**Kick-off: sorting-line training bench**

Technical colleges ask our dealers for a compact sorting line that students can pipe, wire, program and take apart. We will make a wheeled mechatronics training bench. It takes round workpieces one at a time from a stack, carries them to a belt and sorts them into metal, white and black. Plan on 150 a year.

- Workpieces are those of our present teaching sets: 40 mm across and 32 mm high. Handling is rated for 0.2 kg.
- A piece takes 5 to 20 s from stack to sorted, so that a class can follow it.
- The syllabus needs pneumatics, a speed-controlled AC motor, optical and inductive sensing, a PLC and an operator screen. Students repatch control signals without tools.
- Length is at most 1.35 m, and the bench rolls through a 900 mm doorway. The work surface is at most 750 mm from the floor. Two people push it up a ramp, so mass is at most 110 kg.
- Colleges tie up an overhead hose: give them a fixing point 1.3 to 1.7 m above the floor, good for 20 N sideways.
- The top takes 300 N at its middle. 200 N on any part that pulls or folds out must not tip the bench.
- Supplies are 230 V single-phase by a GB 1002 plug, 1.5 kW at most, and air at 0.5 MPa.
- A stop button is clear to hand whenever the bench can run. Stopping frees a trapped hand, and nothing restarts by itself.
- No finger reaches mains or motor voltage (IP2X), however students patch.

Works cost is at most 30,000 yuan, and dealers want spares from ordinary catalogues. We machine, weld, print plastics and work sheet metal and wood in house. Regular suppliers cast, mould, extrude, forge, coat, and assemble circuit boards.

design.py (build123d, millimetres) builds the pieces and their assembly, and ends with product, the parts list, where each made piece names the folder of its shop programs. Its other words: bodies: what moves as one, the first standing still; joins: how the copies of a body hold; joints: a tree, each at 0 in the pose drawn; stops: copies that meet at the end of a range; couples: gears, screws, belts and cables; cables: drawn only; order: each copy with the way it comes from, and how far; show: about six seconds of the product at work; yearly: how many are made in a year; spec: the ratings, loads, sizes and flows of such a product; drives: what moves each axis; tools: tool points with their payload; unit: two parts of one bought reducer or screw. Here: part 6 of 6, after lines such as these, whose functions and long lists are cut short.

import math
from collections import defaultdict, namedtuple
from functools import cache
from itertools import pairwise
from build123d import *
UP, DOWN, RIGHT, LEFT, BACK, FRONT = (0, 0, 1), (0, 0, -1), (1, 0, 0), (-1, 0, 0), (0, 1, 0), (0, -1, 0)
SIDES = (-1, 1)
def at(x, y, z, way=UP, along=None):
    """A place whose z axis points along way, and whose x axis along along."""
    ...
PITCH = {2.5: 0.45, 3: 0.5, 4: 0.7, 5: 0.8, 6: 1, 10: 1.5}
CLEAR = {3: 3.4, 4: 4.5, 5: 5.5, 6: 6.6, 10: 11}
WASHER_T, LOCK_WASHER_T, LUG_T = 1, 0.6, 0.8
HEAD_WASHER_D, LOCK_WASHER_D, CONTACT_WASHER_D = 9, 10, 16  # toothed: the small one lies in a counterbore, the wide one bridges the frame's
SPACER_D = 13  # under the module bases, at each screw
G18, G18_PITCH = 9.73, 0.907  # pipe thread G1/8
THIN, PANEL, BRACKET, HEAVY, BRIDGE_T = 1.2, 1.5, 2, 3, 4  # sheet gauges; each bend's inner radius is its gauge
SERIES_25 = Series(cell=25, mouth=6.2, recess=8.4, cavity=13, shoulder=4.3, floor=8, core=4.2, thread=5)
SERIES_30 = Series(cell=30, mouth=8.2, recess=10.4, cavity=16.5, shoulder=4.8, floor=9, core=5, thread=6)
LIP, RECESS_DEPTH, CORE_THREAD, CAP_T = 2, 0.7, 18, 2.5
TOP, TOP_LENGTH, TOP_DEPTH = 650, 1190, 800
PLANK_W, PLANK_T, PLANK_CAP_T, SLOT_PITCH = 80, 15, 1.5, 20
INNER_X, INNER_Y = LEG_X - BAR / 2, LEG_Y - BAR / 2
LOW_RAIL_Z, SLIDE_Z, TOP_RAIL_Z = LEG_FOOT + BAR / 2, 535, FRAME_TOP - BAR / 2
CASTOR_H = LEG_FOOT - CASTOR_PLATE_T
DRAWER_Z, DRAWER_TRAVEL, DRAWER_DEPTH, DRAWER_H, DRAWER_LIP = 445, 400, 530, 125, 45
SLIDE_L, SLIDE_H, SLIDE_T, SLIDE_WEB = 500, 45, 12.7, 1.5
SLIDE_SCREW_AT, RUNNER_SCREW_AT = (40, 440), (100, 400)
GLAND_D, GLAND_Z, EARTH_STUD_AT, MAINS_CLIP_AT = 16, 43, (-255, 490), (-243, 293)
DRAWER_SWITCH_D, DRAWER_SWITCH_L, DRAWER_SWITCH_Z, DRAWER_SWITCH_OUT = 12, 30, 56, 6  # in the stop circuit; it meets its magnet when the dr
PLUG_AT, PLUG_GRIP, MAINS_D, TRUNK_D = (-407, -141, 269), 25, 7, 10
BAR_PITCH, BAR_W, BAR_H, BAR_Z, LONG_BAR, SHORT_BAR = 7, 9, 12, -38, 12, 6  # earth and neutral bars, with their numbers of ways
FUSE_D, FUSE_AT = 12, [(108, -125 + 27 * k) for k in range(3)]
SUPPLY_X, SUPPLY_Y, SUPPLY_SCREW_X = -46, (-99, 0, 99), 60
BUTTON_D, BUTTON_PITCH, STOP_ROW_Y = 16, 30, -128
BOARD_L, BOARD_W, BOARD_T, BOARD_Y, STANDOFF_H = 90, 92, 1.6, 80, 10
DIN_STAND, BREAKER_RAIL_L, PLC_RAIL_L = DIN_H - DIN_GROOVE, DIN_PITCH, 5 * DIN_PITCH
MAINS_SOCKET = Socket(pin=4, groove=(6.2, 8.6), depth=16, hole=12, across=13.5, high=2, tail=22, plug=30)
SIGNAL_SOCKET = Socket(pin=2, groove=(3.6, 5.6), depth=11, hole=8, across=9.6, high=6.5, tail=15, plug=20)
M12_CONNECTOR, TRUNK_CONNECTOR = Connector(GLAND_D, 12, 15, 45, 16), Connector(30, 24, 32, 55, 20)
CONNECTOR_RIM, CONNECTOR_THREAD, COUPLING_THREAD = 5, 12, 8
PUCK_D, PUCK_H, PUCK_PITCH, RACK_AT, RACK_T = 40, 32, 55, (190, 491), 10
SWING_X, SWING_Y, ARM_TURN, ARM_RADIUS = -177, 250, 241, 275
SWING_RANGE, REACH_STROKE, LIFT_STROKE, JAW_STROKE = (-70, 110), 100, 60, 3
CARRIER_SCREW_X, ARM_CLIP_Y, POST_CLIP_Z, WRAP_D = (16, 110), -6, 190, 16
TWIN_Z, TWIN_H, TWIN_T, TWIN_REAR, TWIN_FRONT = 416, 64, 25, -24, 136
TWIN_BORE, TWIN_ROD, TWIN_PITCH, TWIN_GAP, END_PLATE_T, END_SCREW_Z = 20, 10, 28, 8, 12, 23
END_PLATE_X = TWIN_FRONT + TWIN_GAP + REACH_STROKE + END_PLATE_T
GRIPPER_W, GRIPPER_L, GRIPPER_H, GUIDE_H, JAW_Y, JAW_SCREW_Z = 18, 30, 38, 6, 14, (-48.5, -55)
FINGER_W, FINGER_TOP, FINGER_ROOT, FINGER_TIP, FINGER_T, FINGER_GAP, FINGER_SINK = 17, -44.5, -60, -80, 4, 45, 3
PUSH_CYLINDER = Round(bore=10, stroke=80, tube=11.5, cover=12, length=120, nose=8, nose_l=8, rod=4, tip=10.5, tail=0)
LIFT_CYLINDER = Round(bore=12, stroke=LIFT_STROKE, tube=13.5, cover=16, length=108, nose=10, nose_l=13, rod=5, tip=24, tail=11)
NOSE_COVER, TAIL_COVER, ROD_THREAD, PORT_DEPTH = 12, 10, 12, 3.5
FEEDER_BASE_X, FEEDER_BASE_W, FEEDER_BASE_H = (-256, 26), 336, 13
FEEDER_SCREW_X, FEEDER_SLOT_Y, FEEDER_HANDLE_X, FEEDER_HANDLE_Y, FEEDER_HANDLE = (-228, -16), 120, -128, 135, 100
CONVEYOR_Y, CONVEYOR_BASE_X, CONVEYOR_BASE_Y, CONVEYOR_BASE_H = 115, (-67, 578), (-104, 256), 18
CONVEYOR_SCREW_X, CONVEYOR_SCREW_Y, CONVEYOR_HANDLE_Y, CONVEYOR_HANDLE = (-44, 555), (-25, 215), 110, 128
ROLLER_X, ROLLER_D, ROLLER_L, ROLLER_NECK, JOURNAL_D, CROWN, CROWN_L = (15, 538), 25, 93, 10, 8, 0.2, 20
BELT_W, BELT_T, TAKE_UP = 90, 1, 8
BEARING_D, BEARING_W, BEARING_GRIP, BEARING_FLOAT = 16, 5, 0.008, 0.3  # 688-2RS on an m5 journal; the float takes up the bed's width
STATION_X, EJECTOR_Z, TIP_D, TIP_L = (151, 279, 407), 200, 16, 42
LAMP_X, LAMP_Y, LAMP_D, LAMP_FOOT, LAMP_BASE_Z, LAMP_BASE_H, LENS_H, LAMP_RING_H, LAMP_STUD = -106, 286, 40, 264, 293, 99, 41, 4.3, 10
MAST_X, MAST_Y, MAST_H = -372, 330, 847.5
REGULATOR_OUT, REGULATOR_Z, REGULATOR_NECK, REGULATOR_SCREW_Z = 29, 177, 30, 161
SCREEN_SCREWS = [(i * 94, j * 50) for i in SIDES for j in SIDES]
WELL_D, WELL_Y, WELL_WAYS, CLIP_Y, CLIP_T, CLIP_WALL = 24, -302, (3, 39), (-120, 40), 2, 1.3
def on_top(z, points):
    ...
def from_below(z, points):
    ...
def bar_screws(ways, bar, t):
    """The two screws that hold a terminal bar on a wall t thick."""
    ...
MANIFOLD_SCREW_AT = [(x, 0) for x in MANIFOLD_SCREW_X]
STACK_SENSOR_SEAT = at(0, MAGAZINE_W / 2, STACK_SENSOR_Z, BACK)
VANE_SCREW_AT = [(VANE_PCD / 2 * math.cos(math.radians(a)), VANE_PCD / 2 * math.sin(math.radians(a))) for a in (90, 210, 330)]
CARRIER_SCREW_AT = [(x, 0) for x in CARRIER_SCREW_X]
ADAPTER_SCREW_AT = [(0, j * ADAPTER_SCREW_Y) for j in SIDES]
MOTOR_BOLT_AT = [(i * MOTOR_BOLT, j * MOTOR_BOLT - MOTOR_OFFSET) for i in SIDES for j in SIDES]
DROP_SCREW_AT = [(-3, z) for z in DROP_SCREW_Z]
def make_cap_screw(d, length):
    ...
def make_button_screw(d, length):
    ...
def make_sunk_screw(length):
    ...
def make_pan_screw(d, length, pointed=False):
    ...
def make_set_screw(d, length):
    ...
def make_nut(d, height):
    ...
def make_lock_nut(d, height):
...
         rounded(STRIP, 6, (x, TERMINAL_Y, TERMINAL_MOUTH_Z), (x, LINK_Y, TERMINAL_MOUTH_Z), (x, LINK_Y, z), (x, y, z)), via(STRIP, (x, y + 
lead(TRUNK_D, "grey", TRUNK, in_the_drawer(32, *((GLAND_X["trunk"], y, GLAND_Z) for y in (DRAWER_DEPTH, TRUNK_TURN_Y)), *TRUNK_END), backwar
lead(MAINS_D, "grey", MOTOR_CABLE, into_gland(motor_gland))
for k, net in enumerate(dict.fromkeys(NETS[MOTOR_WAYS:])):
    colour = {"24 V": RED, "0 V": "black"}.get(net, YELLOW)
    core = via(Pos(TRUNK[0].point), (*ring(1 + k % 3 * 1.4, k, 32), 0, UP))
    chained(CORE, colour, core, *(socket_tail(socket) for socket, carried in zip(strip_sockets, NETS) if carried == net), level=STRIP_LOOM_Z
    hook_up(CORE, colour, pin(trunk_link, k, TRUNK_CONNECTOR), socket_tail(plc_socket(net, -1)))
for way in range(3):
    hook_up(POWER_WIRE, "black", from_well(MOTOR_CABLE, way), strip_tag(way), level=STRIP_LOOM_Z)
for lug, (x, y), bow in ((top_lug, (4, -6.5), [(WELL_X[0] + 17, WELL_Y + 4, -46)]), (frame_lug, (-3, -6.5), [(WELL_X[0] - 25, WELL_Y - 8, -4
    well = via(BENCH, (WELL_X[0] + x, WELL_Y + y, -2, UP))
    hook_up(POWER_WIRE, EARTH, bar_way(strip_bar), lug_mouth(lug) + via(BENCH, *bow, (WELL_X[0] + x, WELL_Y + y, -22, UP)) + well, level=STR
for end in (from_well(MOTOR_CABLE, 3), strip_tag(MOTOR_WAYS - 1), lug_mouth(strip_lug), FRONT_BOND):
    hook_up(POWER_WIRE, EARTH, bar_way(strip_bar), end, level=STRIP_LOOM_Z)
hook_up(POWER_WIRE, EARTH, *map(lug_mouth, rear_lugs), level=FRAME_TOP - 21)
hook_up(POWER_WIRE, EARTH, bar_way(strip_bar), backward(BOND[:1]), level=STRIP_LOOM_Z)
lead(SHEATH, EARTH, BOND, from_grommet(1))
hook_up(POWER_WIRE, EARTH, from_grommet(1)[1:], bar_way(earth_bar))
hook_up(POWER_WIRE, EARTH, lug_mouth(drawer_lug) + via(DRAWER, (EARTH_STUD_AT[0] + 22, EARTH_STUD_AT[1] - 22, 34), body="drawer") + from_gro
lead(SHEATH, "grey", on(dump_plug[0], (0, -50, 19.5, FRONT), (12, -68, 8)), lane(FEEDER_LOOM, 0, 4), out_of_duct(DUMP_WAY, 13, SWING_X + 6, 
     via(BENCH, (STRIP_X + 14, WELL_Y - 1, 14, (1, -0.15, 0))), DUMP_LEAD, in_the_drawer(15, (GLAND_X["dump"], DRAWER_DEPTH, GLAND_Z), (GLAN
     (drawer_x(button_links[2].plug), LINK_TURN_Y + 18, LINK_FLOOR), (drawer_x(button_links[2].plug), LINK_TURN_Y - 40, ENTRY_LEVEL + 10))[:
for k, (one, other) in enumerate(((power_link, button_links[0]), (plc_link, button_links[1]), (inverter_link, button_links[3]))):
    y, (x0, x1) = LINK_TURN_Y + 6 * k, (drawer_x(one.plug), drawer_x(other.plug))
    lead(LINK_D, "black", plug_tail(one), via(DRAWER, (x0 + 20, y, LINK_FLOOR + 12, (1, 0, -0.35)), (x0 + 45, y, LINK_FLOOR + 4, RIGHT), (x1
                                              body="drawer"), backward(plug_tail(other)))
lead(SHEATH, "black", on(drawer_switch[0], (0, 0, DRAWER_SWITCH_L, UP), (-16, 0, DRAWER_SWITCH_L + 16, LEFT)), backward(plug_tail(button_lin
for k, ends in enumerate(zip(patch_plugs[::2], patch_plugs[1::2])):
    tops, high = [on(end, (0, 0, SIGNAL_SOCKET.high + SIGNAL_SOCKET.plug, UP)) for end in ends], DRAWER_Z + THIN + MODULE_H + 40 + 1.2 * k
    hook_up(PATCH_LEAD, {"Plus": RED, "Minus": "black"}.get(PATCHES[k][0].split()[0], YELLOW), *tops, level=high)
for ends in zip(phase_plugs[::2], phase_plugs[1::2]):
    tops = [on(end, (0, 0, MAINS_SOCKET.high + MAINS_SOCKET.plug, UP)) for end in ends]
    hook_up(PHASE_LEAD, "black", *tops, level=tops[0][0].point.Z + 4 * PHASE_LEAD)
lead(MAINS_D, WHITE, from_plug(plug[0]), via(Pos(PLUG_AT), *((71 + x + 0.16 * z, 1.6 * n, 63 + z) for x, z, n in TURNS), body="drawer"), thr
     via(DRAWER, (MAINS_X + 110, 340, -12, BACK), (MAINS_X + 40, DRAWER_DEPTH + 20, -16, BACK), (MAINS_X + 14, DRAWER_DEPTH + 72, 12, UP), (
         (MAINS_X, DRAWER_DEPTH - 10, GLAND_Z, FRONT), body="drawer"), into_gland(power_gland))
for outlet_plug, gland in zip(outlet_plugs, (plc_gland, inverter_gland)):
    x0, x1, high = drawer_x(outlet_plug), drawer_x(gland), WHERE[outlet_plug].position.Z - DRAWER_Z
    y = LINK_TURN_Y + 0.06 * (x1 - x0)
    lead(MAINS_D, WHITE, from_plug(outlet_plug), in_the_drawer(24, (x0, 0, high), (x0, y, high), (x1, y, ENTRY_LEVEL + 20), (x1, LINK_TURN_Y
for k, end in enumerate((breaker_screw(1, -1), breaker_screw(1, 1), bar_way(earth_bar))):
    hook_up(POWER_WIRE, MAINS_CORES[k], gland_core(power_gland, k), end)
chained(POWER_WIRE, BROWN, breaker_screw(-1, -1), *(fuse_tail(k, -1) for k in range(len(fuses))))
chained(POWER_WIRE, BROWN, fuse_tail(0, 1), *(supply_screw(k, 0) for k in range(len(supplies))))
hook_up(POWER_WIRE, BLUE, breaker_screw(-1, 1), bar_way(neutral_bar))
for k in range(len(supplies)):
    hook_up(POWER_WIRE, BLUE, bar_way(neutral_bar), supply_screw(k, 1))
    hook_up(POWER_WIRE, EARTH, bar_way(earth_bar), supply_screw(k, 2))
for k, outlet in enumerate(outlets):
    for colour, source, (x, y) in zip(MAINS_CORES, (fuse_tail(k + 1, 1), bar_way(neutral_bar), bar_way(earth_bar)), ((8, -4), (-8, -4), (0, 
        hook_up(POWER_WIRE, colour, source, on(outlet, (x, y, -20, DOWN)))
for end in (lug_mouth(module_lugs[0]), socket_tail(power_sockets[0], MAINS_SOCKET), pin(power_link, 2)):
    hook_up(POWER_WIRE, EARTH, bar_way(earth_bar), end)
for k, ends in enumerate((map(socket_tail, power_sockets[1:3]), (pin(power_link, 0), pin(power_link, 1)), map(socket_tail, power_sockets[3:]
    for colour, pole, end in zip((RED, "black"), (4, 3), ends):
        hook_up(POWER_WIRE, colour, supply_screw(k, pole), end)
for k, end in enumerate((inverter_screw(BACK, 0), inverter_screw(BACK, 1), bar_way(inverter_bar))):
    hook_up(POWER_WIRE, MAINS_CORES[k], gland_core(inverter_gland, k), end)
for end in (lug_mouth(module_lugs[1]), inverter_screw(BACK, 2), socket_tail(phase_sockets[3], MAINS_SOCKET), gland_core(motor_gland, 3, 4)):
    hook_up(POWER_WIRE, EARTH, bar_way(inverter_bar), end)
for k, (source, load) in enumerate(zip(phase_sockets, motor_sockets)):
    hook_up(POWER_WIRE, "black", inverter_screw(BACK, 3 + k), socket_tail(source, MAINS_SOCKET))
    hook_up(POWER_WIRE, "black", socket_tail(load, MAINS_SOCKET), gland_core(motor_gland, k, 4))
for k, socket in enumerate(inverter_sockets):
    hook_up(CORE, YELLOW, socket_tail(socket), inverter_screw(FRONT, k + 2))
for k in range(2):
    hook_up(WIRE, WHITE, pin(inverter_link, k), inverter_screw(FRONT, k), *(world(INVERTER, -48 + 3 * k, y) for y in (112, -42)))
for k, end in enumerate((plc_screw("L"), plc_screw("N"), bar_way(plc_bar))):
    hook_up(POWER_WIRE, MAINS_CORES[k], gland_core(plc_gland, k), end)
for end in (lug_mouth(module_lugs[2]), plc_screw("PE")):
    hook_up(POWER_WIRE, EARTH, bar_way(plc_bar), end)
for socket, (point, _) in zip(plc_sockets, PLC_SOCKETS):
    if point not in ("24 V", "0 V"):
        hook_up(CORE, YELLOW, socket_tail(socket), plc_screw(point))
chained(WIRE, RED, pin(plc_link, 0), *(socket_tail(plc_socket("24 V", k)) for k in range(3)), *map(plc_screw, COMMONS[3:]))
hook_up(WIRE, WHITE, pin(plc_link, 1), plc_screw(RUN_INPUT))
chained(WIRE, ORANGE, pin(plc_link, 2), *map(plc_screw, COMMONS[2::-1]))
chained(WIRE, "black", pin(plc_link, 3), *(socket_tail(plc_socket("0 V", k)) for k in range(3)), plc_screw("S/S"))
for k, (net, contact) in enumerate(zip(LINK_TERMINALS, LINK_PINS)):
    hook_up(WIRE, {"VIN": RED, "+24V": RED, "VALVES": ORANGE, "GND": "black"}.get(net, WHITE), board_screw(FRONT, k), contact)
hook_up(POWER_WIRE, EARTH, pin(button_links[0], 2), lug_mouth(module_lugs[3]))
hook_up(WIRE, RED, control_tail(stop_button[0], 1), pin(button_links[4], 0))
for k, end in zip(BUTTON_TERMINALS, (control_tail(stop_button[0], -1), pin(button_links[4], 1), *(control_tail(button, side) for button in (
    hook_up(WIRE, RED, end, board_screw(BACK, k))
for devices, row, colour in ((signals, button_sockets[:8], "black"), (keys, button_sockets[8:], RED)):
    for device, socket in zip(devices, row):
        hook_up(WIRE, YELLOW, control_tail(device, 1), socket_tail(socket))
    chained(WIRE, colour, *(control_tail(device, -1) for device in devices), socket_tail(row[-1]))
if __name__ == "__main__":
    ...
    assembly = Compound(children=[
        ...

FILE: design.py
        *[place * make_socket(MAINS_SOCKET) for place in PLACES["Black socket"]],  # Black socket
        *[place * make_socket(MAINS_SOCKET) for place in PLACES["Earth socket"]],  # Earth socket
        *[place * make_patch_plug(SIGNAL_SOCKET) for place in PLACES["Patch plug"]],  # Patch plug
        *[place * make_patch_plug(MAINS_SOCKET) for place in PLACES["Phase plug"]],  # Phase plug
        *[place * make_panel_socket(M12_CONNECTOR) for place in PLACES["Link socket"]],  # Link socket
        *[place * make_cable_plug(M12_CONNECTOR) for place in PLACES["Link plug"]],  # Link plug
        *[place * make_panel_socket(TRUNK_CONNECTOR) for place in PLACES["Trunk socket"]],  # Trunk socket
        *[place * make_cable_plug(TRUNK_CONNECTOR) for place in PLACES["Trunk plug"]],  # Trunk plug
        *[place * make_ring(TRUNK_CONNECTOR.thread, 38, 5) for place in PLACES["Trunk nut"]],  # Trunk nut
        *[place * make_bar(LONG_BAR) for place in PLACES["Long bar"]],  # Long bar
        *[place * make_bar(SHORT_BAR) for place in PLACES["Short bar"]],  # Short bar
        *[place * make_plug() for place in PLACES["Mains plug"]],  # Mains plug
        *[place * make_handle(FEEDER_HANDLE) for place in PLACES["Feeder handle"]],  # Feeder handle
        *[place * make_handle(CONVEYOR_HANDLE) for place in PLACES["Conveyor handle"]],  # Conveyor handle
        *[place * make_manifold() for place in PLACES["Manifold"]],  # Manifold
        *[place * make_dump_valve() for place in PLACES["Dump valve"]],  # Dump valve
        *[place * make_valve(1) for place in PLACES["Valve"]],  # Valve
        *[place * make_valve(2) for place in PLACES["Double valve"]],  # Double valve
        *[place * make_coil_plug() for place in PLACES["Coil plug"]],  # Coil plug
        *[place * make_cylinder(PUSH_CYLINDER) for place in PLACES["Push cylinder"]],  # Push cylinder
        *[place * make_piston_rod(PUSH_CYLINDER) for place in PLACES["Push rod"]],  # Push rod
        *[place * make_cylinder(LIFT_CYLINDER) for place in PLACES["Lift cylinder"]],  # Lift cylinder
        *[place * make_piston_rod(LIFT_CYLINDER) for place in PLACES["Lift rod"]],  # Lift rod
        *[place * make_vane_case() for place in PLACES["Swing case"]],  # Swing case
        *[place * make_vane_shaft() for place in PLACES["Swing shaft"]],  # Swing shaft
        *[place * make_vane_adjuster() for place in PLACES["Swing adjuster"]],  # Swing adjuster
        *[place * make_swing_stop() for place in PLACES["Swing stop"]],  # Swing stop
        *[place * make_swing_slider() for place in PLACES["Swing slider"]],  # Swing slider
        *[place * make_twin_body() for place in PLACES["Reach cylinder"]],  # Reach cylinder
        *[place * make_twin_rods() for place in PLACES["Reach rods"]],  # Reach rods
        *[place * make_gripper_body() for place in PLACES["Gripper body"]],  # Gripper body
        *[place * make_jaw() for place in PLACES["Gripper jaw"]],  # Gripper jaw
        *[place * make_throttle() for place in PLACES["Throttle"]],  # Throttle
        *[place * make_band_switch(PUSH_CYLINDER.tube) for place in PLACES["Push switch"]],  # Push switch
        *[place * make_band_switch(LIFT_CYLINDER.tube) for place in PLACES["Lift switch"]],  # Lift switch
        *[place * make_switch() for place in PLACES["Switch"]],  # Switch
        *[place * make_regulator_body() for place in PLACES["Regulator body"]],  # Regulator body
        *[place * make_regulator_bonnet() for place in PLACES["Regulator bonnet"]],  # Regulator bonnet
        *[place * make_regulator_bowl() for place in PLACES["Regulator bowl"]],  # Regulator bowl
        *[place * make_ring(REGULATOR_NECK, 39, 6) for place in PLACES["Regulator nut"]],  # Regulator nut
        *[place * make_gauge() for place in PLACES["Gauge"]],  # Gauge
        *[place * make_gauge_dial() for place in PLACES["Gauge dial"]],  # Gauge dial
        *[place * make_fitting() for place in PLACES["Air fitting"]],  # Air fitting
        *[place * make_gearmotor() for place in PLACES["Gearmotor"]],  # Gearmotor
        *[place * make_motor_shaft() for place in PLACES["Gearmotor shaft"]],  # Gearmotor shaft
        *[place * make_coupling() for place in PLACES["Coupling"]],  # Coupling
        *[place * make_belt() for place in PLACES["Belt"]],  # Belt
        *[place * make_barrel_sensor(12, 30, 44) for place in PLACES["Stack sensor"]],  # Stack sensor
        *[place * make_barrel_sensor(12, 60, 74) for place in PLACES["Metal sensor"]],  # Metal sensor
        *[place * make_barrel_sensor(6, 28, 34) for place in PLACES["Fibre head"]],  # Fibre head
        *[place * make_barrel_sensor(DRAWER_SWITCH_D, 22, DRAWER_SWITCH_L) for place in PLACES["Drawer switch"]],  # Drawer switch
        *[place * make_drawer_magnet() for place in PLACES["Drawer magnet"]],  # Drawer magnet
        *[place * make_amplifier() for place in PLACES["Amplifier"]],  # Amplifier
        *[place * make_amplifier_lid() for place in PLACES["Amplifier lid"]],  # Amplifier lid
        *[place * make_pick_sensor() for place in PLACES["Pick sensor"]],  # Pick sensor
        *[place * make_drop_sensor() for place in PLACES["Drop sensor"]],  # Drop sensor
        *[place * make_lamp_base() for place in PLACES["Lamp base"]],  # Lamp base
        *[place * make_ring(LAMP_D - 10, LAMP_D, LAMP_RING_H) for place in PLACES["Lamp ring"]],  # Lamp ring
        *[place * make_lens() for place in PLACES["Green lens"]],  # Green lens
        *[place * make_lens() for place in PLACES["Amber lens"]],  # Amber lens
        *[place * make_lens() for place in PLACES["Red lens"]],  # Red lens
        *[place * make_lamp_cap() for place in PLACES["Lamp cap"]],  # Lamp cap
        *[place * make_screen_case() for place in PLACES["Screen case"]],  # Screen case
        *[place * make_screen_overlay() for place in PLACES["Screen overlay"]],  # Screen overlay

        *[place * make_screen_glass() for place in PLACES["Screen glass"]],  # Screen glass
        *[place * make_terminal_block() for place in PLACES["Terminal block"]],  # Terminal block
        *[place * make_terminal_lid() for place in PLACES["Terminal lid"]],  # Terminal lid
        *[place * make_duct(DUCT_L, DUCT_HOLES, DUCT_GAPS) for place in PLACES["Duct"]],  # Duct
        *[place * make_duct_lid(DUCT_L) for place in PLACES["Duct lid"]],  # Duct lid
        *[place * make_duct(BRANCH_L, BRANCH_HOLES, BRANCH_GAPS) for place in PLACES["Branch duct"]],  # Branch duct
        *[place * make_duct_lid(BRANCH_L) for place in PLACES["Branch lid"]],  # Branch lid
        *[place * make_grommet(GLAND_D, PANEL) for place in PLACES["Grommet"]],  # Grommet
        *[place * make_grommet(GLAND_D, BRACKET) for place in PLACES["Base grommet"]],  # Base grommet
        *[place * make_grommet(WELL_D, PLANK_T) for place in PLACES["Plank grommet"]],  # Plank grommet
        *[place * make_clip(MAINS_D) for place in PLACES["Clip 7"]],  # Clip 7
        *[place * make_clip(TRUNK_D) for place in PLACES["Clip 10"]],  # Clip 10
        *[place * make_clip(WRAP_D) for place in PLACES["Clip 16"]],  # Clip 16
        *[place * make_gland() for place in PLACES["Gland"]],  # Gland
        *[place * make_nut(16, 8) for place in PLACES["Gland nut"]],  # Gland nut
        *[place * make_ring(3, 4.2, STANDOFF_H) for place in PLACES["Standoff"]],  # Standoff
        *[place * make_clinch_nut() for place in PLACES["Clinch nut"]],  # Clinch nut
        *[place * make_ring(JOURNAL_D, 10.6, BEARING_W) for place in PLACES["Bearing inner ring"]],  # Bearing inner ring
        *[place * make_ring(10.7, BEARING_D, BEARING_W) for place in PLACES["Bearing outer ring"]],  # Bearing outer ring
        *[place * make_slot_nut(SERIES_25) for place in PLACES["Slot nut 6"]],  # Slot nut 6
        *[place * make_slot_nut(SERIES_25, True) for place in PLACES["Spring nut 6"]],  # Spring nut 6
        *[place * make_slot_nut(SERIES_30) for place in PLACES["Slot nut 8"]],  # Slot nut 8
        *[place * make_ring(5.3, 10, WASHER_T) for place in PLACES["Washer M5"]],  # Washer M5
        *[place * make_lock_washer(HEAD_WASHER_D) for place in PLACES["Head washer"]],  # Head washer
        *[place * make_lock_washer(LOCK_WASHER_D) for place in PLACES["Lock washer"]],  # Lock washer
        *[place * make_lock_washer(CONTACT_WASHER_D) for place in PLACES["Contact washer"]],  # Contact washer
        *[place * make_earth_lug() for place in PLACES["Earth lug"]],  # Earth lug
        *[place * make_ring(CLEAR[5], SPACER_D, FEEDER_BASE_H - BRACKET) for place in PLACES["Feeder spacer"]],  # Feeder spacer
        *[place * make_ring(CLEAR[5], SPACER_D, CONVEYOR_BASE_H - BRACKET) for place in PLACES["Conveyor spacer"]],  # Conveyor spacer
        *[place * make_nut(5, 4.7) for place in PLACES["Nut M5"]],  # Nut M5
        *[place * make_lock_nut(5, 4.7) for place in PLACES["Lock nut M5"]],  # Lock nut M5
        *[place * make_lock_nut(10, 8.4) for place in PLACES["Lock nut M10"]],  # Lock nut M10
        *[place * make_nut(4, 2) for place in PLACES["Thin nut M4"]],  # Thin nut M4
        *[place * make_nut(5, 2.5) for place in PLACES["Thin nut M5"]],  # Thin nut M5
        *[place * make_nut(6, 3) for place in PLACES["Thin nut M6x0.75"]],  # Thin nut M6x0.75
        *[place * make_nut(8, 4) for place in PLACES["Thin nut M8x1"]],  # Thin nut M8x1
        *[place * make_nut(10, 5) for place in PLACES["Thin nut M10x1"]],  # Thin nut M10x1
        *[place * make_nut(12, 6) for place in PLACES["Thin nut M12x1"]],  # Thin nut M12x1
        *[place * make_nut(16, 8) for place in PLACES["Thin nut M16x1"]],  # Thin nut M16x1
        *[place * make_button_screw(3, 8) for place in PLACES["Button screw M3x8"]],  # Button screw M3x8
        *[place * make_button_screw(4, 6) for place in PLACES["Button screw M4x6"]],  # Button screw M4x6
        *[place * make_button_screw(4, 8) for place in PLACES["Button screw M4x8"]],  # Button screw M4x8
        *[place * make_button_screw(4, 10) for place in PLACES["Button screw M4x10"]],  # Button screw M4x10
        *[place * make_button_screw(5, 6) for place in PLACES["Button screw M5x6"]],  # Button screw M5x6
        *[place * make_button_screw(5, 8) for place in PLACES["Button screw M5x8"]],  # Button screw M5x8
        *[place * make_button_screw(5, 10) for place in PLACES["Button screw M5x10"]],  # Button screw M5x10
        *[place * make_button_screw(5, 12) for place in PLACES["Button screw M5x12"]],  # Button screw M5x12
        *[place * make_button_screw(5, 16) for place in PLACES["Button screw M5x16"]],  # Button screw M5x16
        *[place * make_button_screw(6, 20) for place in PLACES["Button screw M6x20"]],  # Button screw M6x20
        *[place * make_cap_screw(3, 8) for place in PLACES["Cap screw M3x8"]],  # Cap screw M3x8
        *[place * make_cap_screw(3, 10) for place in PLACES["Cap screw M3x10"]],  # Cap screw M3x10
        *[place * make_cap_screw(3, 16) for place in PLACES["Cap screw M3x16"]],  # Cap screw M3x16
        *[place * make_cap_screw(4, 14) for place in PLACES["Cap screw M4x14"]],  # Cap screw M4x14
        *[place * make_cap_screw(4, 16) for place in PLACES["Cap screw M4x16"]],  # Cap screw M4x16
        *[place * make_cap_screw(5, 8) for place in PLACES["Cap screw M5x8"]],  # Cap screw M5x8
        *[place * make_cap_screw(5, 10) for place in PLACES["Cap screw M5x10"]],  # Cap screw M5x10
        *[place * make_cap_screw(5, 12) for place in PLACES["Cap screw M5x12"]],  # Cap screw M5x12
        *[place * make_cap_screw(5, 20) for place in PLACES["Cap screw M5x20"]],  # Cap screw M5x20
        *[place * make_cap_screw(5, 25) for place in PLACES["Cap screw M5x25"]],  # Cap screw M5x25
        *[place * make_cap_screw(5, 30) for place in PLACES["Cap screw M5x30"]],  # Cap screw M5x30
        *[place * make_cap_screw(6, 35) for place in PLACES["Cap screw M6x35"]],  # Cap screw M6x35
        *[place * make_pan_screw(3, 5) for place in PLACES["Pan screw M3x5"]],  # Pan screw M3x5
        *[place * make_pan_screw(3, 6) for place in PLACES["Pan screw M3x6"]],  # Pan screw M3x6
        *[place * make_pan_screw(3, 14) for place in PLACES["Pan screw M3x14"]],  # Pan screw M3x14
        *[place * make_set_screw(4, 6) for place in PLACES["Set screw M4x6"]],  # Set screw M4x6
        *[place * make_sunk_screw(12) for place in PLACES["Sunk screw M5x12"]],  # Sunk screw M5x12
        *[place * make_sunk_screw(16) for place in PLACES["Sunk screw M5x16"]],  # Sunk screw M5x16
        *[place * make_pan_screw(2.9, 6.5, True) for place in PLACES["Tapping screw 2.9x6.5"]],  # Tapping screw 2.9x6.5
        *[place * make_pan_screw(2.9, 9.5, True) for place in PLACES["Tapping screw 2.9x9.5"]],  # Tapping screw 2.9x9.5
    ])


# ---------------------------------------------------------------- product

CREAM, DUCT_GREY = "#d2d1bc paint", "#9a9ca2 plastic"
CASTOR, BRAKED_CASTOR = "swivel castor 75 mm, M10 stem, 60 kg", "swivel castor 75 mm with brake, M10 stem, 60 kg"
DRAWER_SLIDE = "ball-bearing drawer slide 45 x 500, 400 travel, 45 kg"
VALVE_BANK = "valve bank, a normally closed 3/2 soft-start dump valve, seven single and one double solenoid 5/2 valves, 24 V 1 W a coil"
PUSH_UNIT = "pneumatic cylinder, 10 bore x 80 stroke, double-acting, 0.7 MPa"
LIFT_UNIT = "pneumatic cylinder with non-rotating rod, 12 bore x 60 stroke, double-acting, 0.7 MPa"
SWING_UNIT = "pneumatic vane rotary actuator, 180 degrees with angle adjuster and switch unit, 0.8 N m at 0.5 MPa"
REACH_UNIT = "pneumatic twin-rod cylinder, 20 bore x 100 stroke, double-acting, 0.7 MPa"
GRIPPER_UNIT = "pneumatic finger cylinder, 12 bore, parallel jaws coupled by rack and pinion, 6 mm stroke, 25 N at 0.5 MPa"
AIR_UNIT, GAUGE_UNIT = "filter-regulator 0.05 to 0.85 MPa, 40 micron", "pressure gauge 1 MPa"
MOTOR_UNIT = "geared three-phase induction motor 220 V 15 W, 70 frame, 36:1, 40 r/min"
FIBRE_UNIT, LAMP_UNIT = "fibre-optic amplifier 24 V 30 mA", "tower lamp 24 V 3 W, three tiers"
SCREEN_UNIT = "colour touch screen, 7 inch class, 24 V 6 W"


def made(folder, material, finish):
    return {"folder": folder, "material": material, "finish": finish}


def profile(folder):
    return made(folder, "aluminium 6063-T6", "aluminium")


def machined(folder):
    return made(folder, "aluminium 6061-T6", "aluminium")


def painted(folder):
    return made(folder, "steel DC01", CREAM)


def standard(name):
    return {"bought": name, "finish": "stainless steel"}


def tapped_holes(d, depth, *places, pitch=None):
    return [{"male": False, "d": d, "pitch": pitch or PITCH[d], "from": world(place, 0, 0), "to": world(place, 0, 0, -depth)} for place in places]


def stud(d, start, end, pitch=None):
    return [{"male": True, "d": d, "pitch": pitch or PITCH[d], "from": [0, 0, start], "to": [0, 0, end]}]


def bought(name, finish, grams, threads=(), **more):
    return {"bought": name, "finish": finish, "grams": grams, **({"threads": threads} if threads else {}), **more}


def plastic(name, colour, grams, threads=()):
    return bought(name, f"{colour} plastic", grams, threads, material="PA6")


def cover_strip(slot_width, length):
    return bought(f"slot cover strip {slot_width}, cut to {length:g}", "black plastic", round(0.002 * slot_width * length, 1), material="PVC", flexible=True)

def control(name, colour):
    return plastic(name, colour, 12, stud(BUTTON_D, 0, -13, 1))


def handle(span):
    return bought(f"bow handle, M4 at {span} centres", "chrome", 0.25 * span, tapped_holes(4, 8, *from_below(0, [(i * span / 2, 0) for i in SIDES])))


def cylinder_case(name, size, grams):
    return bought(name, "stainless steel", grams, stud(size.nose, 0, size.nose_l, 1) + tapped_holes(5, PORT_DEPTH, *ports(size)))


def cylinder_rod(name, size, grams):
    return bought(name, "stainless steel", grams, stud(size.rod, size.tip - size.rod / 2, size.tip + ROD_THREAD - 2))


def joint(name, kind, on, moves, place, way, span=None, **more):
    return {"name": name, "type": kind, "on": on, "moves": moves, "at": world(place, 0, 0), "axis": heading(place, way), **({"range": list(span)} if span else {}), **more}


def end_stops(name, span, *copies):
    return [{"joint": name, "at": end, "between": list(copies)} for end in span]


def terminals(ways):
    return bought(f"insulated terminal bar, {ways} ways of 2.5 mm2, 230 V 32 A", "brass", 3.5 * (ways + 2), tapped_holes(4, 8, *bar_screws(ways, Pos(), 0)), material="PA6")


def panel_socket(name, size, grams):
    return plastic(name, "black", grams, stud(size.thread, 0, -CONNECTOR_THREAD, 1.5) + tapped_holes(size.coupling, COUPLING_THREAD + 1, at(0, 0, CONNECTOR_RIM), pitch=1))


def cable_plug(name, size, grams):
    return plastic(name, "black", grams, stud(size.coupling, CONNECTOR_RIM, CONNECTOR_RIM - COUPLING_THREAD, 1))


def din_rail(length):
    return bought(f"slotted top-hat rail TH 35-7.5, cut to {length}", "zinc steel", round(0.33 * length), material="steel")


SUPPLY_THREADS = tapped_holes(4, 6, *from_below(0, [(i * SUPPLY_SCREW_X, 0) for i in SIDES]))
SLOT_NUT_THREAD = tapped_holes(5, NUT_DEPTH - NUT_NECK, at(0, 0, -NUT_NECK))
PUSH, REACH, RAISE, GRIP, PULL_OUT = (0, PUSH_CYLINDER.stroke), (-REACH_STROKE, 0), (0, LIFT_STROKE), (0, JAW_STROKE), (0, DRAWER_TRAVEL)
EJECT = [f"eject {k + 1}" for k in range(len(STATION_X))]
BELT_TURNS = [(x - SWING_X + ARM_RADIUS * math.sin(math.radians(ARM_TURN))) / (math.pi * (ROLLER_D + BELT_T)) * 360 for x in STATION_X]

product = {
    "name": "Opto-mechatronics training bench",
    "yearly": 150,
    "pieces": {
        "Leg": profile("leg"),
        "Low side rail": profile("low_side_rail"),
        "Slide rail": profile("slide_rail"),
        "Top side rail": profile("top_side_rail"),
        "Top long rail": profile("top_long_rail"),
        "Low long rail": profile("low_long_rail"),
        "Plank": profile("plank"),
        "Cable plank": profile("cable_plank"),
        "Castor plate": made("castor_plate", "mild steel S235", "black paint"),
        "Floor panel": painted("floor_panel"),
        "Side panel": painted("side_panel"),
        "Back panel": painted("back_panel"),
        "Drawer box": painted("drawer_box"),
        "Drawer front": painted("drawer_front"),
        "Power panel": made("power_panel", "aluminium 5052-H32", "light grey paint"),
        "Button panel": made("button_panel", "aluminium 5052-H32", "light grey paint"),
        "PLC panel": made("plc_panel", "aluminium 5052-H32", "light grey paint"),
        "Inverter panel": made("inverter_panel", "aluminium 5052-H32", "light grey paint"),
        "Breaker cradle": made("breaker_cradle", "aluminium 5052-H32", "aluminium"),
        "Inverter cradle": made("inverter_cradle", "aluminium 5052-H32", "aluminium"),
        "PLC cradle": made("plc_cradle", "aluminium 5052-H32", "aluminium"),
        "Stop board": made("stop_board", "FR4", "green plastic"),
        "Workpiece rack": made("workpiece_rack", "foam", "dark grey foam"),
        "Metal workpiece": machined("metal_workpiece"),
        "White workpiece": made("nylon_workpiece", "PA6", "white plastic"),
        "Black workpiece": made("nylon_workpiece", "PA6", "black plastic"),
        "Feeder base": painted("feeder_base"),
        "Low post": profile("low_post"),
        "Inner post": profile("inner_post"),
        "Module post": profile("module_post"),
        "High rail": profile("high_rail"),
        "Low rail": profile("low_rail"),
        "High deck": machined("high_deck"),
        "Low deck": machined("low_deck"),
        "Magazine": {**machined("magazine"), "threads": tapped_holes(12, 12, STACK_SENSOR_SEAT, pitch=1)},
        "Nest": machined("nest"),
        "Feed bracket": painted("feed_bracket"),
        "Pusher": made("pusher", "acetal (POM)", "black plastic"),
        "Portal post": profile("portal_post"),
        "Mast": profile("mast"),
        "Mast foot": made("mast_foot", "mild steel S235", CREAM),
        "Mast socket": made("mast_socket", "mild steel S235", CREAM),
        "Post angle": made("post_angle", "mild steel S235", CREAM),
        "Gusset": painted("gusset"),
        "Bridge": made("bridge", "mild steel S235", "zinc steel"),
        "Lamp bracket": made("lamp_bracket", "mild steel S235", "zinc steel"),
        "Carrier": machined("carrier"),
        "Lift angle": machined("lift_angle"),
        "Gripper adapter": machined("gripper_adapter"),
        "Finger": machined("finger"),
        "Conveyor base": painted("conveyor_base"),
        "Long sill": profile("long_sill"),
        "Cross sill": profile("cross_sill"),
        "Front rail": profile("front_rail"),
        "Rear rail": profile("rear_rail"),
        "Slider bed": made("slider_bed", "stainless steel 304", "stainless steel"),
        "Head roller": made("head_roller", "stainless steel 303", "stainless steel"),
        "Tail roller": made("tail_roller", "stainless steel 303", "stainless steel"),
        "Bearing plate": machined("bearing_plate"),
        "Tail plate": made("tail_plate", "mild steel S235", "black paint"),
        "Motor bracket": painted("motor_bracket"),
        "Drop plate": made("drop_plate", "stainless steel 304", "stainless steel"),
        "Metal station": made("metal_station", "mild steel S235", CREAM),
        "Fibre station": made("fibre_station", "mild steel S235", CREAM),
        "Ejector tip": made("ejector_tip", "acetal (POM)", "black plastic"),
        "Chute post": profile("chute_post"),
        "Chute bar": profile("chute_bar"),
        "Chute floor": made("chute_floor", "stainless steel 304", "#b4b6b8 paint"),
        "Chute bracket": painted("chute_bracket"),
        "Regulator post": profile("regulator_post"),
        "Screen post": profile("screen_post"),
        "Post foot": made("post_foot", "mild steel S235", CREAM),
        "Regulator bracket": made("regulator_bracket", "steel DC01", "black paint"),
        "Screen housing": made("screen_housing", "steel DC01", "#e8eaec paint"),
        "Screen cover": made("screen_cover", "steel DC01", "#e8eaec paint"),
        "Strip housing": painted("strip_housing"),
        "Corner cube": bought("three-way corner connector for 30 mm profile, die-cast", "black paint", 45, material="aluminium A380"),
        "Corner cover": plastic("cover for a three-way corner connector", "black", 9),
        "Plank cap": plastic("end cap for 15 x 80 profile", "black", 2),
        "End cap": plastic("end cap for 25 x 25 profile", "black", 1.7),
        "Wide end cap": plastic("end cap for 25 x 50 profile", "black", 3.4),
        "Strip 6x84": cover_strip(6, 84),
        "Strip 6x89.5": cover_strip(6, 89.5),
        "Strip 6x95": cover_strip(6, 95),
        "Strip 6x98.5": cover_strip(6, 98.5),
        "Strip 6x100": cover_strip(6, 100),
        "Strip 6x103": cover_strip(6, 103),
        "Strip 6x127": cover_strip(6, 127),
        "Strip 6x132": cover_strip(6, 132),
        "Strip 6x137": cover_strip(6, 137),
        "Strip 6x141": cover_strip(6, 141),
        "Strip 6x184": cover_strip(6, 184),
        "Strip 6x316": cover_strip(6, 316),
        "Strip 6x368": cover_strip(6, 368),
        "Strip 6x751.5": cover_strip(6, 751.5),
        "Strip 8x500": cover_strip(8, 500),
        "Strip 8x690": cover_strip(8, 690),
        "Strip 8x850": cover_strip(8, 850),
        "Braked castor stem": bought(BRAKED_CASTOR, "zinc steel", 90, stud(10, CASTOR_H, CASTOR_H + 18)),
        "Braked castor fork": bought(BRAKED_CASTOR, "blackened steel", 230),
        "Braked castor wheel": bought(BRAKED_CASTOR, "#2b2725 plastic", 110, material="PA6"),
        "Castor stem": bought(CASTOR, "zinc steel", 90, stud(10, CASTOR_H, CASTOR_H + 18)),
        "Castor fork": bought(CASTOR, "blackened steel", 160),
        "Castor wheel": bought(CASTOR, "#2b2725 plastic", 110, material="PA6"),
        "Slide channel": bought(DRAWER_SLIDE, "zinc steel", 380),
        "Slide runner": bought(DRAWER_SLIDE, "zinc steel", 270, tapped_holes(4, SLIDE_T - 5, *(at(SLIDE_T, y, 0, RIGHT) for y in RUNNER_SCREW_AT))),
        "Drawer pull": plastic("snap-in recessed pull 88 x 31", "black", 11),
        "Supply 24 V": bought("enclosed power supply 230 V to 24 V 6 A", "zinc steel", 480, SUPPLY_THREADS),
        "Supply 5 V": bought("enclosed power supply 230 V to 5 V 6 A", "zinc steel", 340, SUPPLY_THREADS),
        "Breaker rail": din_rail(BREAKER_RAIL_L),
        "PLC rail": din_rail(PLC_RAIL_L),
        "Breaker": plastic("two-pole circuit breaker 230 V 10 A with 30 mA leakage trip, clip-on", "white", 220),
        "Outlet": plastic("snap-in earthed outlet 230 V 10 A", "white", 30),
        "Fuse holder": plastic("panel fuse holder with 5 x 20 time-lag fuse 6.3 A", "black", 8, stud(FUSE_D, 0, -12, 1)),
        "Yellow lamp": control("indicator lamp 24 V 20 mA, yellow", "yellow"),
        "Green lamp": control("indicator lamp 24 V 20 mA, green", "green"),
        "Red lamp": control("indicator lamp 24 V 20 mA, red", "red"),
        "Yellow button": control("push button 24 V 3 A, yellow", "yellow"),
        "Green button": control("push button 24 V 3 A, green", "green"),
        "Red button": control("push button 24 V 3 A, red", "red"),
        "Selector": control("selector switch 24 V 3 A", "black"),
        "Buzzer": control("buzzer 24 V 20 mA", "black"),
        "Emergency stop": control("emergency stop button, latching, normally closed, 24 V 3 A", "red"),
        "PLC": plastic("PLC 230 V 35 W, 24 inputs, 24 relay outputs of 2 A on five commons, RS-485 port, clip-on", "dark grey", 850),
        "Inverter": plastic("inverter 230 V single-phase to three-phase, 0.75 kW 4.2 A", "dark grey", 1100),
        "Signal socket": plastic("snap-in safety socket 2 mm with collar, 10 A, yellow", "#f0e64a", 2),
        "Plus socket": plastic("snap-in safety socket 2 mm with collar, 10 A, red", "#d8324a", 2),
        "Minus socket": plastic("snap-in safety socket 2 mm with collar, 10 A, black", "black", 2),
        "Yellow socket": plastic("snap-in safety socket 4 mm, 24 A, yellow", "#f0e64a", 4),
        "Green socket": plastic("snap-in safety socket 4 mm, 24 A, green", "#1f8a4c", 4),
        "Red socket": plastic("snap-in safety socket 4 mm, 24 A, red", "#d8324a", 4),
        "Blue socket": plastic("snap-in safety socket 4 mm, 24 A, blue", "#1f44b8", 4),
        "Black socket": plastic("snap-in safety socket 4 mm, 24 A, black", "black", 4),
        "Earth socket": plastic("snap-in earth terminal socket 4 mm, 24 A, green and yellow", "#7ab02c", 4),
        "Patch plug": plastic("sleeved safety plug 2 mm, 10 A, moulded on its patch lead", "#f0e64a", 2),
        "Phase plug": plastic("safety plug 4 mm with rigid sleeve, 600 V 20 A, moulded on its patch lead", "black", 6),
        "Link socket": panel_socket("coded M12 panel socket, 4 poles, 24 V 4 A", M12_CONNECTOR, 14),
        "Link plug": cable_plug("coded M12 cable plug, 4 poles, 24 V 4 A", M12_CONNECTOR, 16),
        "Trunk socket": panel_socket("keyed round panel socket, 36 poles, 24 V 3 A", TRUNK_CONNECTOR, 35),
        "Trunk plug": cable_plug("keyed round cable plug, 36 poles, 24 V 3 A", TRUNK_CONNECTOR, 55),
        "Trunk nut": plastic("thin panel nut M30 x 1.5", "black", 3, tapped_holes(TRUNK_CONNECTOR.thread, 5, at(0, 0, 5), pitch=1.5)),
        "Long bar": terminals(LONG_BAR),
        "Short bar": terminals(SHORT_BAR),
        "Mains plug": plastic("moulded earthed mains plug 230 V 10 A", "white", 35),
        "Feeder handle": handle(FEEDER_HANDLE),
        "Conveyor handle": handle(CONVEYOR_HANDLE),
        "Manifold": bought(VALVE_BANK, "aluminium", 265, tapped_holes(4, 10, *from_below(0, MANIFOLD_SCREW_AT))),
        "Dump valve": bought(VALVE_BANK, "#8c8c88 paint", 60),
        "Valve": bought(VALVE_BANK, "#8c8c88 paint", 60),
        "Double valve": bought(VALVE_BANK, "#8c8c88 paint", 80),
        "Coil plug": plastic(VALVE_BANK, "#3f68a8", 1),
        "Push cylinder": cylinder_case(PUSH_UNIT, PUSH_CYLINDER, 40),
        "Push rod": cylinder_rod(PUSH_UNIT, PUSH_CYLINDER, 16),
        "Lift cylinder": cylinder_case(LIFT_UNIT, LIFT_CYLINDER, 60),
        "Lift rod": cylinder_rod(LIFT_UNIT, LIFT_CYLINDER, 32),
        "Swing case": bought(SWING_UNIT, "aluminium", 90, tapped_holes(3, 6, *on_top(0, VANE_SCREW_AT)) + tapped_holes(5, PORT_DEPTH, *VANE_PORTS)),
        "Swing shaft": bought(SWING_UNIT, "steel", 32),
        "Swing adjuster": bought(SWING_UNIT, "#4a4640 paint", 35),
        "Swing slider": bought(SWING_UNIT, "blackened steel", 1.2, tapped_holes(3, SLIDER_R[1] - SLIDER_R[0], SLIDER_THREAD)),
        "Swing stop": bought(SWING_UNIT, "blackened steel", 1.2),
        "Reach cylinder": bought(REACH_UNIT, "aluminium", 480, tapped_holes(4, 6.5, *from_below(-TWIN_H / 2, CARRIER_SCREW_AT)) + tapped_holes(5, PORT_DEPTH, *TWIN_PORTS)
                                 + tapped_holes(3, 5, *TWIN_SWITCHES) + tapped_holes(5, 8, ARM_CLIP)),
        "Reach rods": bought(REACH_UNIT, "stainless steel", 260, tapped_holes(5, END_PLATE_T, *(at(END_PLATE_X, 0, k * END_SCREW_Z, RIGHT) for k in SIDES))),
        "Gripper body": bought(GRIPPER_UNIT, "aluminium", 62, tapped_holes(3, 6, *on_top(0, ADAPTER_SCREW_AT), GRIPPER_SWITCH) + tapped_holes(5, PORT_DEPTH, *GRIPPER_PORT_PLACES)),
        "Gripper jaw": bought(GRIPPER_UNIT, "steel", 9, tapped_holes(3, 6, *(at(0, JAW_Y, z, BACK) for z in JAW_SCREW_Z))),
        "Throttle": bought("meter-out throttle elbow M5 for 4 mm tube", "#dcdcd6 plastic", 5, stud(5, 0, -3), material="brass"),
        "Push switch": plastic("magnetic cylinder switch 24 V 40 mA with spring clip for 10 mm bore", "black", 4),
        "Lift switch": plastic("magnetic cylinder switch 24 V 40 mA with spring clip for 12 mm bore", "light grey", 4),
        "Switch": plastic("magnetic cylinder switch 24 V 40 mA with lug", "black", 3),
        "Regulator body": bought(AIR_UNIT, "#8f8b7a paint", 172, tapped_holes(G18, 8, *REGULATOR_PORTS, GAUGE_SEAT, pitch=G18_PITCH)),
        "Regulator bonnet": plastic(AIR_UNIT, "black", 50, stud(REGULATOR_NECK, 0, 11, 1.5)),
        "Regulator bowl": bought(AIR_UNIT, "#2a2a2e plastic", 18, material="PC"),
        "Regulator nut": plastic("panel nut M30 x 1.5", "black", 4, tapped_holes(REGULATOR_NECK, 6, at(0, 0, 6), pitch=1.5)),
        "Gauge": bought(GAUGE_UNIT, "black paint", 35, stud(G18, 0, -7, G18_PITCH)),
        "Gauge dial": bought(GAUGE_UNIT, "white paint", 2),
        "Air fitting": bought("push-in fitting G1/8 for 6 mm tube", "nickel", 10, stud(G18, 0, -7, G18_PITCH), material="brass"),
        "Gearmotor": bought(MOTOR_UNIT, "grey paint", 1550, tapped_holes(5, 12, *on_top(0, MOTOR_BOLT_AT), MOTOR_EARTH)),
        "Gearmotor shaft": bought(MOTOR_UNIT, "steel", 50),
        "Coupling": bought("flexible beam coupling 20 x 28, bores 8 and 10", "aluminium", 17, tapped_holes(4, 6, *COUPLING_SCREWS)),
        "Belt": bought("endless flat conveyor belt 90 x 1 x 1125", "#34363a rubber", 120, material="rubber"),
        "Stack sensor": bought("photoelectric sensor M12, 24 V 25 mA", "nickel", 25, stud(12, 0, 30, 1)),
        "Metal sensor": bought("inductive sensor M12, 8 mm range, 24 V 10 mA", "nickel", 38, stud(12, 0, 60, 1)),
        "Fibre head": bought("diffuse fibre-optic head M6", "nickel", 6, stud(6, 0, 28, 0.75)),
        "Drawer switch": bought("magnetic safety switch M12, normally open, 8 mm range, 24 V 2 A", "nickel", 16, stud(DRAWER_SWITCH_D, 0, 22, 1)),
        "Drawer magnet": plastic("coded magnet 30 x 20 x 4 for a safety switch", "black", 8),
        "Amplifier": plastic(FIBRE_UNIT, "#aab2ba", 18),
        "Amplifier lid": plastic(FIBRE_UNIT, "#3d6cc0", 2),
        "Pick sensor": plastic("photoelectric sensor 24 V 20 mA, upright", "white", 8, tapped_holes(3, 6, *from_below(0, [(0, j * 4) for j in SIDES]))),
        "Drop sensor": plastic("photoelectric sensor 24 V 20 mA, wide beam", "black", 14, tapped_holes(3, 6, *on_top(0, DROP_SCREW_AT))),
        "Lamp base": plastic(LAMP_UNIT, "#c4c4a8", 130, stud(LAMP_STUD, 0, -11, 1)),
        "Lamp ring": bought(LAMP_UNIT, "chrome", 4, material="ABS"),
        "Green lens": plastic(LAMP_UNIT, "#0c5a48", 25),
        "Amber lens": plastic(LAMP_UNIT, "#c4621a", 25),
        "Red lens": plastic(LAMP_UNIT, "#9a1430", 25),
        "Lamp cap": plastic(LAMP_UNIT, "#c4c4a8", 8),
        "Screen case": plastic(SCREEN_UNIT, "#48484a", 560, tapped_holes(3, 4.1, *on_top(0, SCREEN_SCREWS))),
        "Screen overlay": plastic(SCREEN_UNIT, "#74747e", 12),
        "Screen glass": plastic(SCREEN_UNIT, "#252c42", 15),
        "Terminal block": plastic("finger-safe through-panel terminal block, IP20, 10 ways, 400 V 10 A", "#b8b098", 60),
        "Terminal lid": bought("dust cover for a terminal block of 10 ways", "clear", 4, material="PC"),
        "Duct": bought("slotted wiring duct 30 x 32, 908 long", DUCT_GREY, 140, material="PVC"),
        "Duct lid": bought("lid for wiring duct 30, 908 long", DUCT_GREY, 60, material="PVC", flexible=True),
        "Branch duct": bought("slotted wiring duct 30 x 32, 420 long", DUCT_GREY, 65, material="PVC"),
        "Branch lid": bought("lid for wiring duct 30, 420 long", DUCT_GREY, 28, material="PVC", flexible=True),
        "Grommet": bought("grommet for a 16 mm hole in 1.5 mm sheet", "black rubber", 1, material="rubber"),
        "Base grommet": bought("grommet for a 16 mm hole in 2 mm sheet", "black rubber", 1, material="rubber"),
        "Plank grommet": bought("grommet for a 24 mm hole in a 15 mm top", "black rubber", 4, material="rubber"),
        "Clip 7": plastic("P-clip for 7 mm cable", "black", 0.6),
        "Clip 10": plastic("P-clip for 10 mm cable", "black", 0.8),
        "Clip 16": plastic("P-clip for 16 mm cable", "black", 1.2),
        "Gland": {"bought": "GLAND M16"},
        "Gland nut": {"bought": "ISO4035 M16x1.5"},
        "Standoff": {"bought": "STANDOFF M3x10"},
        "Clinch nut": {"bought": "CLINCH M5"},
        "Bearing inner ring": {"bought": "BEARING 688"},
        "Bearing outer ring": {"bought": "BEARING 688"},
        "Slot nut 6": bought("serrated hammer nut M5 for slot 6", "zinc steel", 1.2, SLOT_NUT_THREAD, material="steel"),
        "Spring nut 6": bought("serrated hammer nut M5 with holding spring for slot 6", "zinc steel", 1.3, SLOT_NUT_THREAD, material="steel"),
        "Slot nut 8": bought("serrated hammer nut M5 for slot 8", "zinc steel", 2.6, SLOT_NUT_THREAD, material="steel"),
        "Washer M5": {"bought": "ISO7089 M5"},
        "Head washer": bought("toothed contact washer M5 for cap screws, 9 across", "zinc steel", 0.13, material="steel"),
        "Lock washer": bought("toothed lock washer M5", "zinc steel", 0.2, material="steel"),
        "Contact washer": bought("toothed contact washer M5, 16 across", "zinc steel", 0.8, material="steel"),
        "Earth lug": bought("earth ring terminal M5, crimped", "tin", 1.5, material="copper"),
        "Feeder spacer": bought("spacer sleeve 5.5 x 13 x 11", "aluminium", 3.2, material="aluminium 6061-T6"),
        "Conveyor spacer": bought("spacer sleeve 5.5 x 13 x 16", "aluminium", 4.7, material="aluminium 6061-T6"),
        "Nut M5": {"bought": "ISO4032 M5"},
        "Lock nut M5": {"bought": "ISO7040 M5"},
        "Lock nut M10": {"bought": "ISO7040 M10"},
        "Thin nut M4": {"bought": "ISO4035 M4"},
        "Thin nut M5": {"bought": "ISO4035 M5"},
        "Thin nut M6x0.75": {"bought": "ISO4035 M6x0.75"},
        "Thin nut M8x1": {"bought": "ISO4035 M8x1"},
        "Thin nut M10x1": {"bought": "ISO4035 M10x1"},
        "Thin nut M12x1": {"bought": "ISO4035 M12x1"},
        "Thin nut M16x1": {"bought": "ISO4035 M16x1"},
        "Button screw M3x8": standard("ISO7380 M3x8"),
        "Button screw M4x6": standard("ISO7380 M4x6"),
        "Button screw M4x8": standard("ISO7380 M4x8"),
        "Button screw M4x10": standard("ISO7380 M4x10"),
        "Button screw M5x6": standard("ISO7380 M5x6"),
        "Button screw M5x8": standard("ISO7380 M5x8"),
        "Button screw M5x10": standard("ISO7380 M5x10"),
        "Button screw M5x12": standard("ISO7380 M5x12"),
        "Button screw M5x16": standard("ISO7380 M5x16"),
        "Button screw M6x20": standard("ISO7380 M6x20"),
        "Cap screw M3x8": standard("ISO4762 M3x8"),
        "Cap screw M3x10": standard("ISO4762 M3x10"),
        "Cap screw M3x16": standard("ISO4762 M3x16"),
        "Cap screw M4x14": standard("ISO4762 M4x14"),
        "Cap screw M4x16": standard("ISO4762 M4x16"),
        "Cap screw M5x8": standard("ISO4762 M5x8"),
        "Cap screw M5x10": standard("ISO4762 M5x10"),
        "Cap screw M5x12": standard("ISO4762 M5x12"),
        "Cap screw M5x20": standard("ISO4762 M5x20"),
        "Cap screw M5x25": standard("ISO4762 M5x25"),
        "Cap screw M5x30": standard("ISO4762 M5x30"),
        "Cap screw M6x35": standard("ISO4762 M6x35"),
        "Pan screw M3x5": standard("ISO7045 M3x5"),
        "Pan screw M3x6": standard("ISO7045 M3x6"),
        "Pan screw M3x14": standard("ISO7045 M3x14"),
        "Set screw M4x6": standard("ISO4026 M4x6"),
        "Sunk screw M5x12": standard("ISO10642 M5x12"),
        "Sunk screw M5x16": standard("ISO10642 M5x16"),
        "Tapping screw 2.9x6.5": standard("TAPPING 2.9x6.5"),
        "Tapping screw 2.9x9.5": standard("TAPPING 2.9x9.5"),
    },

    "bodies": dict(BODIES),
    "joins": JOINS,
    "joints": [
        # The PLC lets the arm reach only when raised, and swing only when drawn in as well. The swing runs from stop to stop: 0 to 90 as they are set, its whole range with both moved back
        joint("swing", "hinge", "frame", "arm", BRIDGE, UP, SWING_RANGE, after={"lift": LIFT_STROKE, "reach": -REACH_STROKE, "pick stop": SWING_STOP_RANGE[0][0], "place stop": SWING_STOP_RANGE[1][1]}),
        *(joint(name, "hinge", "frame", name, VANE * Pos(0, 0, SWING_STOP_Z), UP, span, holds_by=[stop, *vane_adjuster]) for name, span, stop in zip(("pick stop", "place stop"), SWING_STOP_RANGE, swing_stops)),
        *(joint(name, "hinge", "frame", name, VANE * Pos(0, 0, SLIDER_Z), UP, span, holds_by=[switch, *vane_adjuster]) for name, span, switch in zip(SWING_SWITCHES, SWING_SWITCH_RANGE, vane_switches)),
        joint("reach", "slide", "arm", "slide", TWIN * Pos(TWIN_FRONT, 0), RIGHT, REACH, after={"lift": LIFT_STROKE}),
        joint("lift", "slide", "slide", "hand", LIFT, DOWN, RAISE),
        joint("grip", "slide", "hand", "rear jaw", JAWS[0] * Pos(0, JAW_Y, -GRIPPER_H), FRONT, GRIP),
        joint("front jaw", "slide", "hand", "front jaw", JAWS[1] * Pos(0, JAW_Y, -GRIPPER_H), FRONT, GRIP),
        joint("feed", "slide", "frame", "pusher", FEED, UP, PUSH),
        joint("belt", "hinge", "frame", "head roller", ROLLERS[0], UP),
        joint("tail roller", "hinge", "frame", "tail roller", ROLLERS[1], UP),
        *(joint(name, "slide", "frame", f"ejector {k + 1}", EJECTORS[k], UP, PUSH) for k, name in enumerate(EJECT)),
        joint("drawer", "slide", "frame", "drawer", Pos(0, -INNER_Y, SLIDE_Z), FRONT, PULL_OUT),
        *(joint(f"castor {k + 1}", "hinge", "frame", f"castor {k + 1}", place * Pos(0, 0, CASTOR_H), UP) for k, place in enumerate(CASTORS)),
        *(joint(f"wheel {k + 1}", "hinge", f"castor {k + 1}", f"wheel {k + 1}", place * Pos(AXLE), RIGHT) for k, place in enumerate(CASTORS)),
    ],
    "stops": [
        *({"joint": "swing", "at": end, "between": [*vane_shaft, stop]} for end, stop in zip(SWING_RANGE, swing_stops)),
        *end_stops("reach", REACH, *twin_rods, *twin_body), *end_stops("lift", RAISE, lift_rod, lift_case),
        *end_stops("grip", GRIP, jaws[0], *gripper), *end_stops("front jaw", GRIP, jaws[1], *gripper), *end_stops("feed", PUSH, feed_rod, feed_case),
        *(stop for name, (case, rod, *_) in zip(EJECT, ejectors) for stop in end_stops(name, PUSH, rod, case)), *end_stops("drawer", PULL_OUT, runners[0], channels[0]),
    ],
    "couples": [
        {"follows": "front jaw", "drive": "grip", "ratio": 1, "between": [jaws[1], jaws[0]], "unit": True},
        # The belt comes off forward: six screws free the front rail, which slips off over the bearings with its plates and stations as they are set
        {"follows": "tail roller", "drive": "belt", "between": [rollers[1], rollers[0]], "belt": belt[0]},
    ],
    # Rated at the working pressure of 0.5 MPa (on the rod's side where it lifts or pulls), peak at 0.7 MPa
    "drives": [
        {"joint": "swing", "by": vane_case + vane_shaft, "rated": 0.8, "peak": 1.1, "speed": 90},
        {"joint": "reach", "by": twin_body + twin_rods, "rated": 235, "peak": 330, "speed": 200},
        {"joint": "lift", "by": [lift_case, lift_rod], "rated": 41, "peak": 57, "speed": 150},
        {"joint": "grip", "by": gripper + jaws[:1], "rated": 25, "peak": 35, "speed": 30},
        {"joint": "feed", "by": [feed_case, feed_rod], "rated": 39, "peak": 55, "speed": 150},
        {"joint": "belt", "by": motor + motor_shaft, "rated": 2.9, "peak": 4, "speed": 240},
        *({"joint": name, "by": [case, rod], "rated": 39, "peak": 55, "speed": 200} for name, (case, rod, *_) in zip(EJECT, ejectors)),
    ],
    "tools": [{"on": gripper[0], "at": world(GRIPPER, 0, 0, FINGER_TIP + 6), "payload_kg": 0.2}],
    # Rails: 230 V 10 A from the plug through the leakage breaker; three 6.3 A fuses feed the supplies, the PLC's outlet (35 W) and the inverter's (under 1 A with this motor).
    #   24 V 6 A from the first supply and 5 V 6 A from the third go to the power module's sockets only.
    #   24 V from the second goes by a link to the stop board and its self-resetting 2 A fuse: 1 A for sensors, screen and lamps, and through the relays 0.45 A for the coils.
    # Earth, one wire to a terminal: the mains lead's core ends on the power module's bar; from there to its hood, the drawer, each supply and outlet, the button module and the strip's bar;
    #   by their leads to the bars of the PLC and inverter modules; from the strip's bar to its housing, the two planks under it, the frame and the motor.
    #   At each plank screw a serrated nut bites the plank and a toothed washer the rail; the rear plank, which lies on no side rail, has a jumper to its neighbour.
    # Belt motor (0.2 A): inverter U, V, W to safety sockets, by three sleeved leads to the motor cable's sockets, through that to ways 1 to 3, and on through a sheathed 4-core lead.
    #   Way 4 is spare, and way 5 is its earth, which passes no plug. However the phases are patched, they reach only safety sockets, sleeved plugs and finger-safe terminals.
    # Valves 1 to 8 (feed, three ejectors, reach, lift, grip, swing with two coils; 42 mA a coil): PLC outputs Y0 to Y10; red and black wires on ways 6 to 23; two 4 mm tubes each.
    # Feed switch, stack sensor, pick sensor: inputs X0 to X2; black leads on ways 24 to 31.
    # Gripper, lift, two reach and two swing switches: X3 to X10; white leads in the green wrap on ways 32 to 43.
    # Metal sensor, two fibre amplifiers, three ejector switches: X11 to X16; ways 44 to 58. Drop sensor: X17; ways 59 to 61.
    #   A station's sensor sees a workpiece 20 early, so the PLC fires its ejector 0.25 s later, when the belt has brought it within 7 of the line.
    # Tower lamp: Y14 to Y16; ways 62 to 65. Screen: 24 V, 0 V and the PLC's RS-485 pair; ways 66 to 69.
    # By patch leads: the inverter's run and speed inputs on Y11 to Y13, and their common on 0 V; four buttons and two selectors on X20 to X25; six lamps and the buzzer on Y20 to Y26.
    # Emergency stop: in series with the drawer switch (0.5 A, by a link to the button module), which is closed only while the drawer is right out and the stop button stands 290 clear of the top.
    #   Either drops both relays of the stop board, and with them RUN, the inverter's enable and the commons of Y0 to Y13; lamps and buzzer keep their 24 V. No axis has a brake or an encoder.
    #   RUN holds the dump valve (42 mA) open by a lead that has no socket for patching; without it the valve shuts the air off and vents every cylinder, so each axis can be pushed back by hand.
    #   The reset button draws in the first relay, which only feeds the start button: nothing moves. The start button draws in the second, which gives RUN, and the air comes back slowly.
    #   Each of the two empties a capacitor into its relay's coil, so one that sticks draws nothing in. A diode keeps the outputs from feeding RUN.
    #   RUN is input X27 as well: on losing it the program clears its outputs, and on getting it back it homes the arm and begins.
    # With all coils off the reach stays out or runs out, the lift rises, the gripper shuts and the swing keeps its side. The hand is down only with the reach out, so it always leaves straight up,
    #   and raised it clears everything between the swing's two stops at any reach.
    # Air at 0.5 MPa comes from a compressor that is sold apart, through the regulator, the dump valve, the manifold, a valve and a meter-out throttle to each port.
    "cables": CABLES,
    "order": frame_steps + top_steps + bay_steps + drawer_steps + feeder_steps + conveyor_steps + arm_steps + stand_steps + wiring_steps,
    "show": [
        {"move": {"drawer": DRAWER_TRAVEL}, "seconds": 0.8},
        {"move": {"lift": LIFT_STROKE}, "seconds": 0.4},
        {"move": {"feed": PUSH[1]}, "seconds": 0.5},
        {"move": {"feed": 0, "lift": 0}, "seconds": 0.5},
        {"move": {"grip": (FINGER_GAP - PUCK_D) / 2}, "seconds": 0.2},
        {"move": {"lift": LIFT_STROKE}, "seconds": 0.4},
        {"move": {"reach": -REACH_STROKE}, "seconds": 0.5},
        {"move": {"swing": 90}, "seconds": 1},
        {"move": {"reach": 0}, "seconds": 0.5},
        {"move": {"lift": 0}, "seconds": 0.4},
        {"move": {"grip": 0}, "seconds": 0.2},
        {"move": {"lift": LIFT_STROKE}, "seconds": 0.4},
        {"move": {"reach": -REACH_STROKE, "belt": BELT_TURNS[0]}, "seconds": 1.6, "steady": True},
        {"move": {"swing": 0, **dict.fromkeys(EJECT, PUSH[1])}, "seconds": 1},
        {"move": {"reach": 0, **dict.fromkeys(EJECT, 0)}, "seconds": 0.5},
    ],
    "spec": {
        "size": [TOP_LENGTH, TOP_DEPTH, TOP + MAST_H + CAP_T],
        "grams": 90000,
        "volts": 230,
        "watts": 1500,
    },
}
